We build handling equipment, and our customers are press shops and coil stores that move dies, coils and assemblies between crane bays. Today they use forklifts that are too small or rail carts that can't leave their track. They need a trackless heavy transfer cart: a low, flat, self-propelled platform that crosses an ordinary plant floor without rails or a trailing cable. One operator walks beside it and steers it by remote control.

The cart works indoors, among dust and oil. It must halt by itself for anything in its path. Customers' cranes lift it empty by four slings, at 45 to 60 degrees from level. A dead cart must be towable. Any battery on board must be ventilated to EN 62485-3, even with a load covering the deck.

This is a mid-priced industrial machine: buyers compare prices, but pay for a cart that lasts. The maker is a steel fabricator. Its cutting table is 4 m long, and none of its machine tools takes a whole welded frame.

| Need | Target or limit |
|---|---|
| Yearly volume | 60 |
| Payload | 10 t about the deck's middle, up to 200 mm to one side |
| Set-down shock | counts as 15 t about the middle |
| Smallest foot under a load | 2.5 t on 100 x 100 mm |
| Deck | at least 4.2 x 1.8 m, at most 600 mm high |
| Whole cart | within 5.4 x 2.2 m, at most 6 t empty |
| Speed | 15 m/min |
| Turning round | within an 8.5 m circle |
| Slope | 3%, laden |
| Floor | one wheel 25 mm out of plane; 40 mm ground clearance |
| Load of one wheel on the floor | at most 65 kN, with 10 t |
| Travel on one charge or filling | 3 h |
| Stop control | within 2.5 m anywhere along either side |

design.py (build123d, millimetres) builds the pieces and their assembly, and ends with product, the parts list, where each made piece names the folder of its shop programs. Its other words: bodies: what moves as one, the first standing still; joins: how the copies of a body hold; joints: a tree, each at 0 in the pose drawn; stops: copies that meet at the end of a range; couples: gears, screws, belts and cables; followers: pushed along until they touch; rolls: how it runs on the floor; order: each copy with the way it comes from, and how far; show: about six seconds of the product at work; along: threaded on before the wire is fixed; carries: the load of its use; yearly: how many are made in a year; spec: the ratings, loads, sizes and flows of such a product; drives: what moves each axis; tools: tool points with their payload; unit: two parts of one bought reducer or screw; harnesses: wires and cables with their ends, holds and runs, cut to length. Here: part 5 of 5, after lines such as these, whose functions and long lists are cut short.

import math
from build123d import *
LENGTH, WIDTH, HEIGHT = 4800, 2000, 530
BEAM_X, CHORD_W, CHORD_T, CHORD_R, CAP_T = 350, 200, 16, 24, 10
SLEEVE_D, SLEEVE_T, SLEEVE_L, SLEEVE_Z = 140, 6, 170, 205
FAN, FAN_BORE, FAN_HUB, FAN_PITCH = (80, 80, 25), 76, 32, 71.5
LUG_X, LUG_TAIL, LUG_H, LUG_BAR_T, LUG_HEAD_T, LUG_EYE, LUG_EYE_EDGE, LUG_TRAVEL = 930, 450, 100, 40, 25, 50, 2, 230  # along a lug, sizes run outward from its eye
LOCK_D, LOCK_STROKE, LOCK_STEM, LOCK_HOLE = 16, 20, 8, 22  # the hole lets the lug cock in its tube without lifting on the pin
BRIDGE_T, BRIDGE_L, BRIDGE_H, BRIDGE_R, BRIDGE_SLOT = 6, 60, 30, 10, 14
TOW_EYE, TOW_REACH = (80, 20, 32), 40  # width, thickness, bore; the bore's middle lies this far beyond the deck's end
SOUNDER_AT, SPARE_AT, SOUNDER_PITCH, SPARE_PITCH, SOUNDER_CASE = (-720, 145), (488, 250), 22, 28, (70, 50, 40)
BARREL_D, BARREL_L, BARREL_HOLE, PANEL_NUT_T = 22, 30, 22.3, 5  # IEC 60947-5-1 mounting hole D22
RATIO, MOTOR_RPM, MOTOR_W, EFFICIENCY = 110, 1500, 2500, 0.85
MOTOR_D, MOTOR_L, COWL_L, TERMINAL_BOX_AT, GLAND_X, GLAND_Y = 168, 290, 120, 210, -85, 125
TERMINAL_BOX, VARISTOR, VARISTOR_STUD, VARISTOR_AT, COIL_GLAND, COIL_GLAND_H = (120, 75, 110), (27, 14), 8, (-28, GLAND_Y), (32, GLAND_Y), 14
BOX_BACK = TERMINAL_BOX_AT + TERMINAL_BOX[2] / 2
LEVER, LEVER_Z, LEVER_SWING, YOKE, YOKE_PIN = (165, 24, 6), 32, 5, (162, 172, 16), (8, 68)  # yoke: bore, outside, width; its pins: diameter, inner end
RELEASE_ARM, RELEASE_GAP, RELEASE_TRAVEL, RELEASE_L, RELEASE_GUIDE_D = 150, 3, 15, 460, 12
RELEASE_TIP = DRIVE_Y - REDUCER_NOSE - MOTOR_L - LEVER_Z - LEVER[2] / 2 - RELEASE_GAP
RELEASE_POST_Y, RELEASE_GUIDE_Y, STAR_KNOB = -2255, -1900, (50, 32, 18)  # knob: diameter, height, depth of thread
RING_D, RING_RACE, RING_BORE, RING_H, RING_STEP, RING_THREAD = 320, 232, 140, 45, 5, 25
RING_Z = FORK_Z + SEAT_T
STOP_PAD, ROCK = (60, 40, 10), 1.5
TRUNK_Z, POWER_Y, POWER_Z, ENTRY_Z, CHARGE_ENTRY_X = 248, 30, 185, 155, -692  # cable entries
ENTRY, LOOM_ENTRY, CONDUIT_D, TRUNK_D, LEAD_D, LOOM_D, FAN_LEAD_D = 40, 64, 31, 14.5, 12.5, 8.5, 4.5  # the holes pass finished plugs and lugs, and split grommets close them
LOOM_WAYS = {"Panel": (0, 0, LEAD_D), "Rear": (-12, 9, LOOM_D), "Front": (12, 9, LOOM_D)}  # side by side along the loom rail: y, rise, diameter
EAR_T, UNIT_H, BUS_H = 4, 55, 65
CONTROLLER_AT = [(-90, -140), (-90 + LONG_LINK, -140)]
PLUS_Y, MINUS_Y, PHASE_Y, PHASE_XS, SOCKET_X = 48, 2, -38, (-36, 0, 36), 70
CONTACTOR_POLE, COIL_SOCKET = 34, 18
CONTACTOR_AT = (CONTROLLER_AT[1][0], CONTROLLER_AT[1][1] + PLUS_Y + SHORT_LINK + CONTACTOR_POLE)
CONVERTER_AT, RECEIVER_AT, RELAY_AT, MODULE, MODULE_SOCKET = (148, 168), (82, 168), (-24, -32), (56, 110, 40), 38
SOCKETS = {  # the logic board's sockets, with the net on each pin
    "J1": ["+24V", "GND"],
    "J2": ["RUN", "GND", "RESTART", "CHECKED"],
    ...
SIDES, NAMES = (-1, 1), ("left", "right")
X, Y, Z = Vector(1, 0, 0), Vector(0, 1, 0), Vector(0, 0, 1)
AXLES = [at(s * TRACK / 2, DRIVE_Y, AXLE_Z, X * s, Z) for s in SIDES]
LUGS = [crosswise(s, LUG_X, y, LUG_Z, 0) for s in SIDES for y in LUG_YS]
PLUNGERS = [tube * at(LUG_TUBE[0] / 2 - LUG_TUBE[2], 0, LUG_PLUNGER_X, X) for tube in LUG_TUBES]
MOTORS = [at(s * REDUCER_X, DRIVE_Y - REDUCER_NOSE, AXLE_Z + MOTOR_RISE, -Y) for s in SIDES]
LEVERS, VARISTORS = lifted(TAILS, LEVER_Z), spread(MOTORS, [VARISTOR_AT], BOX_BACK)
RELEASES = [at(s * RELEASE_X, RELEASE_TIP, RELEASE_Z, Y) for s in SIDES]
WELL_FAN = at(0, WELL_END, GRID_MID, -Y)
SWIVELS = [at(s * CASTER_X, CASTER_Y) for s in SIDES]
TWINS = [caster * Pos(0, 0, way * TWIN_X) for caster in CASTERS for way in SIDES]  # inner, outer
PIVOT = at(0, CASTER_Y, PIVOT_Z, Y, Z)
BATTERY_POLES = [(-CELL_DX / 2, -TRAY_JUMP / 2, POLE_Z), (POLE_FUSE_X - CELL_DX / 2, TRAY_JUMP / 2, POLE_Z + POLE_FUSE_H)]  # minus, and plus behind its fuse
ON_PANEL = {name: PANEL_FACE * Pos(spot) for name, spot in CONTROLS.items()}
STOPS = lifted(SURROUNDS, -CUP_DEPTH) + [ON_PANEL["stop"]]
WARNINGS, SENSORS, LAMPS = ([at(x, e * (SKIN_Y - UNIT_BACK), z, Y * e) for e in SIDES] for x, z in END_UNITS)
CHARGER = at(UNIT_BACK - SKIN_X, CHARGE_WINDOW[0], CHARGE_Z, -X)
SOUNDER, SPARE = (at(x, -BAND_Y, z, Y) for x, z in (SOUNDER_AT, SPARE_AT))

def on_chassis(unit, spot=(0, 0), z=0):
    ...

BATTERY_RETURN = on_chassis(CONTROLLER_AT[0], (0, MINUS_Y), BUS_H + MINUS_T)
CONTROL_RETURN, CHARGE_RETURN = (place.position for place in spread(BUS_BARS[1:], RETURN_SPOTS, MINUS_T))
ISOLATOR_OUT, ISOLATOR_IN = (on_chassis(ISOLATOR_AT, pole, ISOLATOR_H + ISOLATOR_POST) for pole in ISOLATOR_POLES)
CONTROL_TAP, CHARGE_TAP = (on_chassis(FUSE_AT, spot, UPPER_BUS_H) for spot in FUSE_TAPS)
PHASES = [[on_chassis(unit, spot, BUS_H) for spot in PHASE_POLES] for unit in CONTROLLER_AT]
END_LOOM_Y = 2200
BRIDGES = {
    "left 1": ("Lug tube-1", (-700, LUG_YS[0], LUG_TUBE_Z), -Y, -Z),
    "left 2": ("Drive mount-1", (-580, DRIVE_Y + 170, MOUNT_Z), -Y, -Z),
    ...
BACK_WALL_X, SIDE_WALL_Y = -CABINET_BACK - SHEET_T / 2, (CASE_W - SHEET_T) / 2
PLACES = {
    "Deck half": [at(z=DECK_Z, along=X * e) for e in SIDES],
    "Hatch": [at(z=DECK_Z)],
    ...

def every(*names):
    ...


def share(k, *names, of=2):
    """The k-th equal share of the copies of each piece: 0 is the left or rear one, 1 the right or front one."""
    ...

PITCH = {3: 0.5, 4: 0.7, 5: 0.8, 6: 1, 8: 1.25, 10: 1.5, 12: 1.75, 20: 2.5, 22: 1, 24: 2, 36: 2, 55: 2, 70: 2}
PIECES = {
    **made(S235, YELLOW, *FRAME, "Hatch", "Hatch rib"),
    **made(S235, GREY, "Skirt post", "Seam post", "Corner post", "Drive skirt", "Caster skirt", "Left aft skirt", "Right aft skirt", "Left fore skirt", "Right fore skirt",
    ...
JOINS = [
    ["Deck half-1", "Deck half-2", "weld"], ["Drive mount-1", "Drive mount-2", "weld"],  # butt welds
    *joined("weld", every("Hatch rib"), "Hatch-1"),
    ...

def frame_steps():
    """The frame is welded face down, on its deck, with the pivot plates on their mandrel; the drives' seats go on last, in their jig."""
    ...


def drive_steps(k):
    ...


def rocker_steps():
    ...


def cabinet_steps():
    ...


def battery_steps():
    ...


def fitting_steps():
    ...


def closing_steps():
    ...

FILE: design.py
# ---- Wiring
# 48 V, 24 cells of 330 Ah: 175 A fuse on the plus pole, then the isolator, which is worked from outside and holds the lid shut while it is on. Behind it:
#   125 A fuse and contactor to both motor controllers (120 A); 40 A fuse to the capped charging socket (30 A);
#   3 A fuse, J13 and key switch (KEY) to converter, voltmeter and the controllers' key inputs, which precharge their capacitors (2 A).
#   Ahead of the key switch, the board's 0.5 A fuse feeds the battery well's fan (FAN, J8, 0.05 A), which so runs whenever the cells can be charged.
# 24 V, converter, 4 A: logic board J1. From there: contactor J2, charging pilot J5, radio J6, rear loom J7, front loom J8, panel J9 to J11, safety relay J12.
#   Each feed leaves the board through a fuse: 1.5 A for lamps, sounder and sensors (AUX), 1.5 A for safety relay and contactor (CHAIN), 0.5 A for radio or pendant (COMMAND).
# 5 V, on the board, 0.5 A: controller chip and speed knob. J3 and J4 give each motor controller speed and direction, and bring back its speed pulses.
# Each controller feeds its motor's phases (50 A) and Hall sensors, and its brake coil (0.8 A) by way of a contact of the safety relay.
#   A varistor lies across each coil, on the motor's terminals 9 and 10, beyond that contact and the plug.
# Two stop loops, STOP_A and STOP_B, run from the safety relay (0) through the rear buttons (1), the front buttons (2), the panel's button and the pendant's or its
#   bridging plug (3), and the radio's stop relays (4), which the mode selector bridges only while it gives the pendant command.
# Either loop, when open, breaks both brake coils and SAFE. SAFE passes both controllers' ready contacts (closed when precharged and free of faults) and the board's relay
#   to become RUN, which holds the contactor: a stop, a tripped drive or a lost plug halts both wheels, whatever the chip does. That relay falls if the chip hangs.
# RUN becomes ENABLE, for both controllers, through relays alone: only while a travel button is held and the sensor of that end (for a turn, both) sees a clear way.
# The safety relay is fed through the charging socket's closed pilot switch (UNPLUGGED, J5): the charger's plug, a broken wire or a loose J5 drops it.
# The reset button works through the contactor's mirror contact (START, RESTART, CHECKED), so that a welded contactor allows no restart.

COLOURS = {"+24V": "red", "AUX": "red", "CHAIN": "red", "COMMAND": "red", "+5V": "orange", "GND": "blue", "CONTROL": "pink", "KEY": "pink", "FAN": "pink", "LIGHT": "brown"}
AMPS = {"CONTROL": 2, "KEY": 2, "SAFE": 0.7, "READY_L": 0.7, "READY": 0.7, "RUN": 0.7, "CHAIN": 0.8, "UNPLUGGED": 0.8}
# Neither pole is joined to the frame. A terminal bolt that takes a lug is drawn tight only when its harness is laid
FREE = {  # the free lengths of each harness, run by run
    "Supply": [210],
    "Coil": [280],
    "Left command": [385],
    "Right command": [420],
    "Radio": [250],
    "Safety": [200],
    "Control feed": [170, 455, 265],
    "Left motor": [93, 84, 93, 160, 275, 540, 365, 355, 405],
    "Right motor": [93, 84, 93, 160, 290, 535, 344, 343, 280, 465],
    "Left varistor": [85],
    "Right varistor": [85],
    "Battery black": [195, 440, 335],
    "Battery red": [255, 440, 390],
    "Charging": [195, 540, 240, 320],
    "Panel": [320, 430, 365, 195, 100, 365, 310, 380, 275, 280, 225, 170, 200, 200, 235, 295, 290, 180, 225, 250],
    "Rear": [380, 350, 310, 380, 425, 490, 350, 355, 340, 310, 350, 725, 455, 260, 235, 245, 615, 555],
    "Front": [380, 375, 310, 380, 410, 395, 395, 475, 245, 256, 182, 305, 725, 580, 260, 235, 245, 615, 335, 330, 330, 320],
}


def spot(place, z=0):
    return list((place * Pos(0, 0, z)).position)


def on_board(*refs):
    return {ref: {"board": "Logic board-1", "ref": ref, "keyed": "coding keys"} for ref in refs}


def lug(bolt, size, place, out):
    return {"on": bolt, "by": f"ring M{size}", "at": list(place), "out": list(out), "row": list(Z)}


def top_plug(copy, kind, place, row):
    return {"on": copy, "by": kind, "at": list(place), "out": list(Z), "row": list(row), "keyed": "numbered sleeves"}


def rear_plug(copy, place, pins=4):
    return {"on": copy, "by": f"M12 {pins}", "at": spot(place, -BARREL_L), "out": list(-place.z_axis.direction), "keyed": "numbered sleeves"}


def tied(names, d):
    """A cable tie round a bundle of that diameter, at each of these bridges."""
    return {name: {"tie": f"Tie bridge-{k + 1}", "at": list(Vector(place) + out * (BRIDGE_H + d / 2)), "along": list(way)}
            for k, (name, (_, place, way, out)) in enumerate(BRIDGES.items()) if name.startswith(names)}


def gripped(name, n, along):
    return {"by": f"{name}-{n}", "at": spot(PLACES[name][n - 1]), "along": list(along)}


def signal(net, start, end):
    return [net, start, end, f"0.5 mm2 {'yellow' if net.startswith('STOP') else COLOURS.get(net, 'white')}", AMPS.get(net, 0.3)]


def from_socket(ref, *ends):
    return [signal(net, f"{ref}.{k + 1}", end) for k, (net, end) in enumerate(zip(SOCKETS[ref], ends, strict=True))]


def pins(end, count, first=1):
    return [f"{end}.{k}" for k in range(first, first + count)]


def harness(name, after, ends, holds, runs, wires, **more):
    """runs: (cover, stations and way points in turn)."""
    lengths, laid = iter(FREE.get(name, ())), []
    for cover, *via in runs:
        via = [item for station in via[:-1] for item in ([station, next(lengths, 0)] if isinstance(station, str) else [list(station)])] + via[-1:]
        laid.append({"via": via, "cover": cover} if cover else via)
    return {"name": name, "after": after, "ends": ends, "holds": holds, "runs": laid, "wires": wires, **more}


def patch(name, ref, far):
    """A short lead from the logic board to a unit beside it."""
    return harness(name, "Lug bolt-1", {**on_board(ref), "unit": far}, {}, [("sleeve", ref, "unit")], from_socket(ref, *pins("unit", len(SOCKETS[ref]))))


def control_feed():
    ends = {**on_board("J13"), "fuse": lug("Lug bolt-7", 8, CONTROL_TAP, Y), "minus": lug("Return screw-1", 6, CONTROL_RETURN, X),
            "converter": top_plug("Converter-1", "Mini-Fit 2x1", on_chassis(CONVERTER_AT, (0, -MODULE_SOCKET), MODULE[2]), X)}
    runs = [(None, "J13", "fuse"), (None, "J13", "minus"), ("sleeve", "J13", "converter")]
    return harness("Control feed", "Lug bolt-1", ends, {}, runs, from_socket("J13", "fuse.1", "minus.1", *pins("converter", 2)))


def battery_lead(k, net, colour, place):
    """It runs on through the cabinet, nearly straight, to a terminal just behind the lid."""
    ends = {"cell": {**lug(f"Pole bolt-{k + 1}", 10, BATTERY_POLES[k], -X), "after": "Cell bolt-1"}, "bus": lug(f"Pole bolt-{k + 3}", 10, place, X)}
    holds = {**tied(colour, TRUNK_D), "wall": gripped("Trunk grommet", k + 1, -X)}
    runs = [("sleeve", "cell", f"{colour} lead", (SLEEVE_L / 2 - BEAM_X, SIDES[k] * POWER_Y, POWER_Z), "wall"), (None, "wall", "bus")]
    return harness(f"Battery {colour}", "Bracket bolt-1", ends, holds, runs, [[net, "cell.1", "bus.1", f"70 mm2 flex {colour}", 120]])


def motor_loom(k):
    side, n = NAMES[k], k + 1
    ends = {phase: lug(f"Lug bolt-{3 * k + j + 1}", 8, PHASES[k][j], -Y) for j, phase in enumerate("UVW")}
    ends["sense"] = top_plug(f"Motor controller-{n}", "Micro-Fit 2x4", on_chassis(CONTROLLER_AT[k], (SOCKET_X, PHASE_Y), UNIT_H), Y)
    ends["motor"] = {"on": f"Motor stator-{n}", "by": "M40 10", "keyed": "numbered sleeves", "at": spot(MOTORS[k] * Pos(GLAND_X, GLAND_Y, TERMINAL_BOX_AT)), "out": list(-X)}
    ends["relay"] = top_plug("Safety relay-1", "Mini-Fit 2x1", on_chassis(RELAY_AT, (SIDES[k] * MODULE_SOCKET, 0), UNIT_H), X)
    ties = tied(side, CONDUIT_D)
    runs = [*[(None, phase, "wall") for phase in "UVW"], ("sleeve", "sense", "wall"), ("sleeve", "relay", "wall"), ("conduit 23", "wall", *ties, "motor")]
    wires = [[f"{phase} {side}", f"{phase}.1", f"motor.{j + 1}", f"16 mm2 flex {colour}", 50] for j, (phase, colour) in enumerate(zip("UVW", ("brown", "black", "grey")))]
    wires += [[f"BRAKE{net} {side}", start, end, "0.5 mm2 violet", 0.8] for net, start, end in ((" FEED", "sense.7", "relay.1"), ("+", "relay.2", "motor.9"), ("-", "sense.8", "motor.10"))]
    cores = [[f"HALL {net} {side}", str(j + 1), str(j + 4), colour, 0.02] for j, (net, colour) in enumerate(zip("+-ABC", ("red", "black", "yellow", "green", "blue")))]
    return harness(f"{side.capitalize()} motor", "Case bolt-1", ends, {"wall": gripped("Conduit grommet", n, -Y), **ties}, runs, wires,
                   cables=[{"kind": "5x0.5 screened cable", "d": 6.4, "from": "sense", "to": "motor", "cores": cores}])


def varistor_leads(k):
    side, n = NAMES[k], k + 1
    gland = MOTORS[k] * Pos(*COIL_GLAND, BOX_BACK + COIL_GLAND_H)
    ends = {"varistor": {"on": f"Brake varistor-{n}", "by": "lead", "at": spot(VARISTORS[k], VARISTOR[1]), "out": list(-Y), "row": list(Z)},
            "motor": {"on": f"Motor stator-{n}", "by": "ferrule", "at": spot(gland), "out": list(-Y), "pins": {pin: spot(gland * Pos(0, 3 * s)) for pin, s in zip(("9", "10"), SIDES)}}}
    wires = [[f"BRAKE{pole} {side}", f"varistor.{j + 1}", f"motor.{j + 9}", "0.5 mm2 violet", 0.8] for j, pole in enumerate("+-")]
    return harness(f"{side.capitalize()} varistor", f"Brake varistor-{n}", ends, {}, [("sleeve", "varistor", "motor")], wires)


def charging_loom():
    ends = {**on_board("J5"), "plus": lug("Lug bolt-8", 8, CHARGE_TAP, Y), "minus": lug("Return screw-2", 6, CHARGE_RETURN, X),
            "socket": {"on": "Charging socket-1", "by": "lead", "at": spot(CHARGER, -BARREL_L), "out": list(X), "after": "Bracket bolt-1"}}
    runs = [(None, "plus", "wall"), (None, "minus", (-575, -90, 155), (-590, 0, 155), (-680, 120, 165), "wall"), ("sleeve", "J5", "wall"), ("sleeve", "wall", "socket")]
    wires = [["CHARGE+", "plus.1", "socket.1", "10 mm2 flex red", 30], ["GND", "minus.1", "socket.2", "10 mm2 flex black", 30], *from_socket("J5", *pins("socket", 2, 3))]
    return harness("Charging", "Heat plate screw-1", ends, {"wall": gripped("Trunk grommet", 3, Y)}, runs, wires)


def trunk(name):
    """A loom's holds from the cabinet's wall along the rail."""
    y, rise, _ = LOOM_WAYS[name]
    return {"wall": {"by": "Loom grommet-1", "at": [BACK_WALL_X, y, TRUNK_Z + rise], "along": list(X)},
            **{f"rail {k + 1}": {"tie": "Loom rail-1", "at": [x + y, y, TRUNK_Z + rise], "along": list(X)} for k, x in enumerate((-150, 150, 515))}}


def panel_loom():
    on_panel = {"key": "Key switch-1", "pendant": "Pendant socket-1", "stop": "Stop button-5", "meter": "Voltmeter-1", "mode": "Selector-1", "light": "Selector-2",
                "ready": "Pilot lamp-1", "fault": "Pilot lamp-2", "reset": "Reset button-1", "speed": "Speed knob-1"}
    inside = {**on_board("J9", "J10", "J11"), "radio": top_plug("Radio receiver-1", "SMA", on_chassis(RECEIVER_AT, (0, -MODULE_SOCKET), MODULE[2] + 8), X)}
    ends = {**inside, **{name: rear_plug(copy, ON_PANEL[name], {"pendant": 12, "mode": 8, "light": 8}.get(name, 4)) for name, copy in on_panel.items()},
            "aerial": {"on": "Aerial-1", "by": "SMA", "at": spot(ON_PANEL["aerial"], -BARREL_L), "out": list(-X)}}
    holds = {"fan-out": {"at": [-600, 0, TRUNK_Z], "along": list(X)}, **trunk("Panel"), "box": gripped("Lead grommet", 1, X)}
    runs = [*[("sleeve" if name in SOCKETS else None, name, "fan-out") for name in inside], ("braid", *holds), *[("sleeve", "box", name) for name in on_panel], (None, "box", "aerial")]
    wires = [*from_socket("J9", "stop.1", "stop.3", "pendant.8", "pendant.9", *pins("mode", 4, 4), *pins("reset", 2)),
             *from_socket("J10", *pins("mode", 2), "meter.3", *pins("pendant", 4, 2), *pins("speed", 3)),
             *from_socket("J11", *pins("key", 2), "ready.3", "ready.1", "fault.3", "fault.1", *pins("light", 2)),
             signal("STOP_A panel", "stop.2", "pendant.6"), signal("STOP_B panel", "stop.4", "pendant.7"), signal("PENDANT", "mode.3", "pendant.1"), signal("KEY", "key.3", "meter.1")]
    return harness("Panel", "Bracket bolt-1", ends, holds, runs, wires, cables=[{"kind": "coax RG174", "d": 2.8, "from": "radio", "to": "aerial"}])


def end_loom(k):
    """Stop buttons, sensor and lamps of the rear (0) or front (1) end, with the sounder or the battery well's fan."""
    name, ref = (("Rear", "J7"), ("Front", "J8"))[k]
    end = name.lower()
    ends = {**on_board(ref), "left": rear_plug(f"Stop button-{2 * k + 1}", STOPS[2 * k]), "right": rear_plug(f"Stop button-{2 * k + 2}", STOPS[2 * k + 1]),
            "sensor": rear_plug(f"Obstacle sensor-{k + 1}", SENSORS[k]), "warning": rear_plug(f"Warning lamp-{k + 1}", WARNINGS[k]), "lamp": rear_plug(f"Night lamp-{k + 1}", LAMPS[k])}
    holds = {**trunk(name), **tied(end, LOOM_D), **{f"rib {n}": gripped("Rib grommet", n, Y * SIDES[k]) for n in ((1,), (2, 3, 4, 5))[k]}}
    way = (["rib 1", *[f"rear {n}" for n in range(1, 6)]], ["rib 2", "rib 3", "rib 4", "front 1", "front 2", "front 3", "rib 5", (490, END_LOOM_Y - 10, 390)])[k]
    runs = [("braid", ref, *trunk(name), *way, f"{end} 6", f"{end} 7"), ("sleeve", ("rear 5", "rib 5")[k], "right"),
            *[("sleeve", f"{end} {n}", unit) for n, unit in ((6, "sensor"), (6, "warning"), (7, "lamp"), (7, "left"))]]
    units = ["left.1", "left.3", "right.2", "right.4", "sensor.3", "sensor.1", "sensor.2", "warning.1", "warning.3", "lamp.1", "lamp.3"]
    if end == "rear":
        ends["sounder"] = {"on": "Sounder-1", "by": "M12 4", "at": spot(SOUNDER, SOUNDER_CASE[2]), "out": list(Y), "keyed": "numbered sleeves"}
        runs.append(("sleeve", "rear 7", "sounder"))
        units += ["sounder.1", "sounder.3"]
    else:
        ends["fan"] = {"on": "Well fan-1", "by": "M8 3", "at": spot(WELL_FAN * Pos(0, -FAN_HUB / 4), FAN[2]), "out": list(-Y)}
        ties = tied("fan", FAN_LEAD_D)
        holds |= ties
        runs.append(("sleeve", "rail 2", (225, 20, 285), *ties, "fan"))
        units += ["fan.1", "fan.3"]
    wires = [*from_socket(ref, *units), signal(f"STOP_A {end}", "left.2", "right.1"), signal(f"STOP_B {end}", "left.4", "right.3")]
    return harness(name, "Bracket bolt-1", ends, holds, runs, wires)


HARNESSES = [
    patch("Supply", "J1", top_plug("Converter-1", "Micro-Fit 2x1", on_chassis(CONVERTER_AT, (0, MODULE_SOCKET), MODULE[2]), X)),
    patch("Coil", "J2", top_plug("Contactor-1", "Mini-Fit 2x2", on_chassis(CONTACTOR_AT, (COIL_SOCKET, 0), UNIT_H), X)),
    *[patch(f"{side.capitalize()} command", f"J{3 + k}", top_plug(f"Motor controller-{k + 1}", "Mini-Fit 2x4", on_chassis(CONTROLLER_AT[k], (-SOCKET_X, PHASE_Y), UNIT_H), Y))
      for k, side in enumerate(NAMES)],
    patch("Radio", "J6", top_plug("Radio receiver-1", "Micro-Fit 2x5", on_chassis(RECEIVER_AT, (0, MODULE_SOCKET), MODULE[2]), X)),
    patch("Safety", "J12", top_plug("Safety relay-1", "Micro-Fit 2x5", on_chassis(RELAY_AT, z=UNIT_H), X)),
    control_feed(), motor_loom(0), motor_loom(1), varistor_leads(0), varistor_leads(1),
    battery_lead(0, "GND", "black", BATTERY_RETURN), battery_lead(1, "BATTERY+", "red", ISOLATOR_IN),
    charging_loom(), panel_loom(), end_loom(0), end_loom(1),
]


# ---- Motion

WHEEL_SPEED = MOTOR_RPM / RATIO * 6  # degrees a second: 15 m/min
WHEEL_TORQUE = MOTOR_W / (MOTOR_RPM * math.pi / 30) * RATIO * EFFICIENCY
PEAK_TORQUE = 2700  # the controllers' current limit is set to the reducer's rating
PAYLOAD_KG, WHEEL_LOAD_KG = 10000, 4600
# From rest, a laden caster (31.5 kN) swings with 330 N m of scrub at a friction of 0.6 and 80 in its ring: 2.9 kN on the trail, and 18 kN m to start a turn on the spot.
# The beam rocks freely between its pads, so the cart stands on three points: over 35 of floor twist each drive wheel keeps its 15 kN empty and 44 laden.
IMPACT_WHEEL_KG = 6000
# To tow a dead cart, both knobs under the rear end are wound in ten turns: each screw tilts its brake's lever, and holds it there.
# The tilted lever's microswitch opens the brake's coil, so the controller isn't ready, and the cart can't be driven until both knobs are wound back.
RELEASE_TURN = RELEASE_TRAVEL / PITCH[10] * 360
TWIN_NAMES, LUG_NAMES, LOCK_NAMES = ("inner caster wheel", "caster wheel"), ("rear lug", "front lug"), ("rear lock pin", "front lock pin")


def side_bodies(k):
    side = NAMES[k]
    return {
        f"{side} wheel": share(k, "Drive wheel core", "Drive tread", "Drive shaft", "Wheel key", "Coupling key", "Wheel sleeve", "Drive bearing inner",
                               "Shaft washer", "Shaft nut", "Gear coupling", "Coupling bolt", "Coupling nut", "Reducer output"),
        f"{side} rotor": share(k, "Motor rotor", "Reducer input", "Brake disc", "Motor fan"),
        f"{side} fork": share(k, "Fork plate", "Inner cheek", "Outer cheek", "Axle stop", "Fork screw", "Slewing outer ring", "Caster axle",
                              "Axle washer", "Axle nut", "Caster bearing inner", "Distance sleeve", "Axle ring"),
        **{f"{side} {twin}": share(2 * k + j, "Caster wheel core", "Caster tread", "Caster bearing outer", of=4) for j, twin in enumerate(TWIN_NAMES)},
        **{f"{side} {lug}": [f"Lifting lug-{2 * k + j + 1}", f"Lug stop screw-{2 * k + j + 1}"] for j, lug in enumerate(LUG_NAMES)},
        **{f"{side} {lock}": [f"Lock pin-{2 * k + j + 1}"] for j, lock in enumerate(LOCK_NAMES)},
        f"{side} brake lever": share(k, "Brake lever"),
        f"{side} release": share(k, "Release screw", "Release knob", "Release nut"),
    }


def hinge(name, on, moves, place, axis, **more):
    return {"name": name, "type": "hinge", "on": on, "moves": moves, "at": list(place.position), "axis": list(axis), **more}


def side_joints(k):
    side = NAMES[k]
    return [hinge(f"{side} wheel", "frame", f"{side} wheel", AXLES[k], X), hinge(f"{side} rotor", "frame", f"{side} rotor", MOTORS[k], Y),
            hinge(f"{side} swivel", "rocking beam", f"{side} fork", SWIVELS[k] * Pos(0, 0, RING_Z + RING_H / 2), Z),
            *[hinge(f"{side} {twin}", f"{side} fork", f"{side} {twin}", TWINS[2 * k + j], X) for j, twin in enumerate(TWIN_NAMES)],
            *[{"name": f"{side} {lug}", "type": "slide", "on": "frame", "moves": f"{side} {lug}", "at": spot(LUGS[2 * k + j]), "axis": list(X * SIDES[k]), "range": [0, LUG_TRAVEL],
               "after": {f"{side} {LOCK_NAMES[j]}": LOCK_STROKE}, "holds_by": share(2 * k + j, "Lock pin", "Lifting lug", of=4)} for j, lug in enumerate(LUG_NAMES)],
            *[{"name": f"{side} {lock}", "type": "slide", "on": "frame", "moves": f"{side} {lock}", "at": spot(PLUNGERS[2 * k + j], LOCK_STROKE / 2), "axis": list(Y * -SIDES[k]),
               "range": [0, LOCK_STROKE]} for j, lock in enumerate(LOCK_NAMES)],
            {"name": f"{side} release", "type": "screw", "on": "frame", "moves": f"{side} release", "at": spot(RELEASES[k], RELEASE_POST_Y - RELEASE_TIP), "axis": list(Y),
             "pitch": PITCH[10], "range": [0, RELEASE_TURN]},
            hinge(f"{side} brake lever", "frame", f"{side} brake lever", LEVERS[k], Z * SIDES[k], range=[0, LEVER_SWING])]


def side_stops(k):
    return [{"joint": "levelling", "at": -ROCK * SIDES[k], "between": ["Rocker web-1", f"Stop pad-{2 * k + 1}"]},
            *[{"joint": f"{NAMES[k]} {lug}", "at": end, "between": share(2 * k + j, "Lug stop screw", "Lug tube", of=4)} for j, lug in enumerate(LUG_NAMES) for end in (0, LUG_TRAVEL)],
            *[{"joint": f"{NAMES[k]} {lock}", "at": end, "between": share(2 * k + j, "Lock pin", "Lug plunger", of=4)} for j, lock in enumerate(LOCK_NAMES) for end in (0, LOCK_STROKE)],
            *[{"joint": f"{NAMES[k]} release", "at": end, "between": [nut, post]}
              for end, nut, post in zip((0, RELEASE_TURN), share(k, "Release nut"), share(k, "Release guide", "Release post"))]]


def side_wheels(k):
    return [[f"{NAMES[k]} {wheel}", tyre] for wheel, tyre in zip(("wheel", *TWIN_NAMES), share(k, "Drive tread", "Caster tread"))]


product = {
    "name": "Trackless transfer cart, 10 t",
    "yearly": 60,
    "pieces": PIECES,
    "bodies": {"frame": [], "rocking beam": every("Rocker web", "Rocker top", "Rocker diaphragm", "Rocker pad", "Rocker boss", "Pivot bush", "Slewing inner ring", "Pad screw")
               + ["Grease nipple-5"],
               **side_bodies(0), **side_bodies(1)},
    "joins": JOINS,
    "joints": [hinge("levelling", "frame", "rocking beam", PIVOT, Y, range=[-ROCK, ROCK], holds_by="load"), *side_joints(0), *side_joints(1)],  # an uneven floor turns the beam
    "stops": [*side_stops(0), *side_stops(1)],
    "followers": [{"joint": f"{side} brake lever", "between": share(k, "Brake lever", "Release screw"), "toward": -1} for k, side in enumerate(NAMES)],
    "couples": [{"follows": f"{side} rotor", "drive": f"{side} wheel", "ratio": RATIO * SIDES[k], "between": share(k, "Reducer input", "Reducer output"), "unit": True} for k, side in enumerate(NAMES)],
    "drives": [{"joint": f"{side} wheel", "by": share(k, "Motor stator", "Motor rotor"), "rated": round(WHEEL_TORQUE), "peak": PEAK_TORQUE, "speed": round(WHEEL_SPEED), "brake": True} for k, side in enumerate(NAMES)],
    "rolls": {"along": [0, 1, 0], "wheels": [*side_wheels(0), *side_wheels(1)]},
    "tools": [{"on": "Hatch-1", "at": [0, 0, HEIGHT], "payload_kg": PAYLOAD_KG}],
    "carries": [{"on": every("Deck half"), "newtons": PAYLOAD_KG * 9.81}, {"on": ["Hatch-1"], "newtons": PAYLOAD_KG * 9.81}],
    "harnesses": HARNESSES,
    "order": [*frame_steps(), *drive_steps(0), *drive_steps(1), *rocker_steps(), *cabinet_steps(), *fitting_steps(), *battery_steps(), *closing_steps()],
    "show": [
        {"light": True, "seconds": 0.5},
        {"move": {"roll": 750}, "seconds": 3, "steady": True},
        {"move": {"roll": 500, "left swivel": 180, "right swivel": 180}, "seconds": 1.5},
        {"move": {"roll": 0}, "seconds": 2, "steady": True},
    ],
    "spec": {"size": [WIDTH, LENGTH + TOW_REACH + TOW_EYE[0] / 2, HEIGHT], "grams": 5300000, "volts": 48, "watts": 2 * MOTOR_W,
             "loads": [{"on": core, "newtons": round(kg * 9.81, -2), "way": list(Z)}  # a caster's load is shared by its two wheels
                       for core, kg in (("Drive wheel core-2", IMPACT_WHEEL_KG), ("Caster wheel core-3", WHEEL_LOAD_KG / 2), ("Caster wheel core-4", WHEEL_LOAD_KG / 2))]},
}
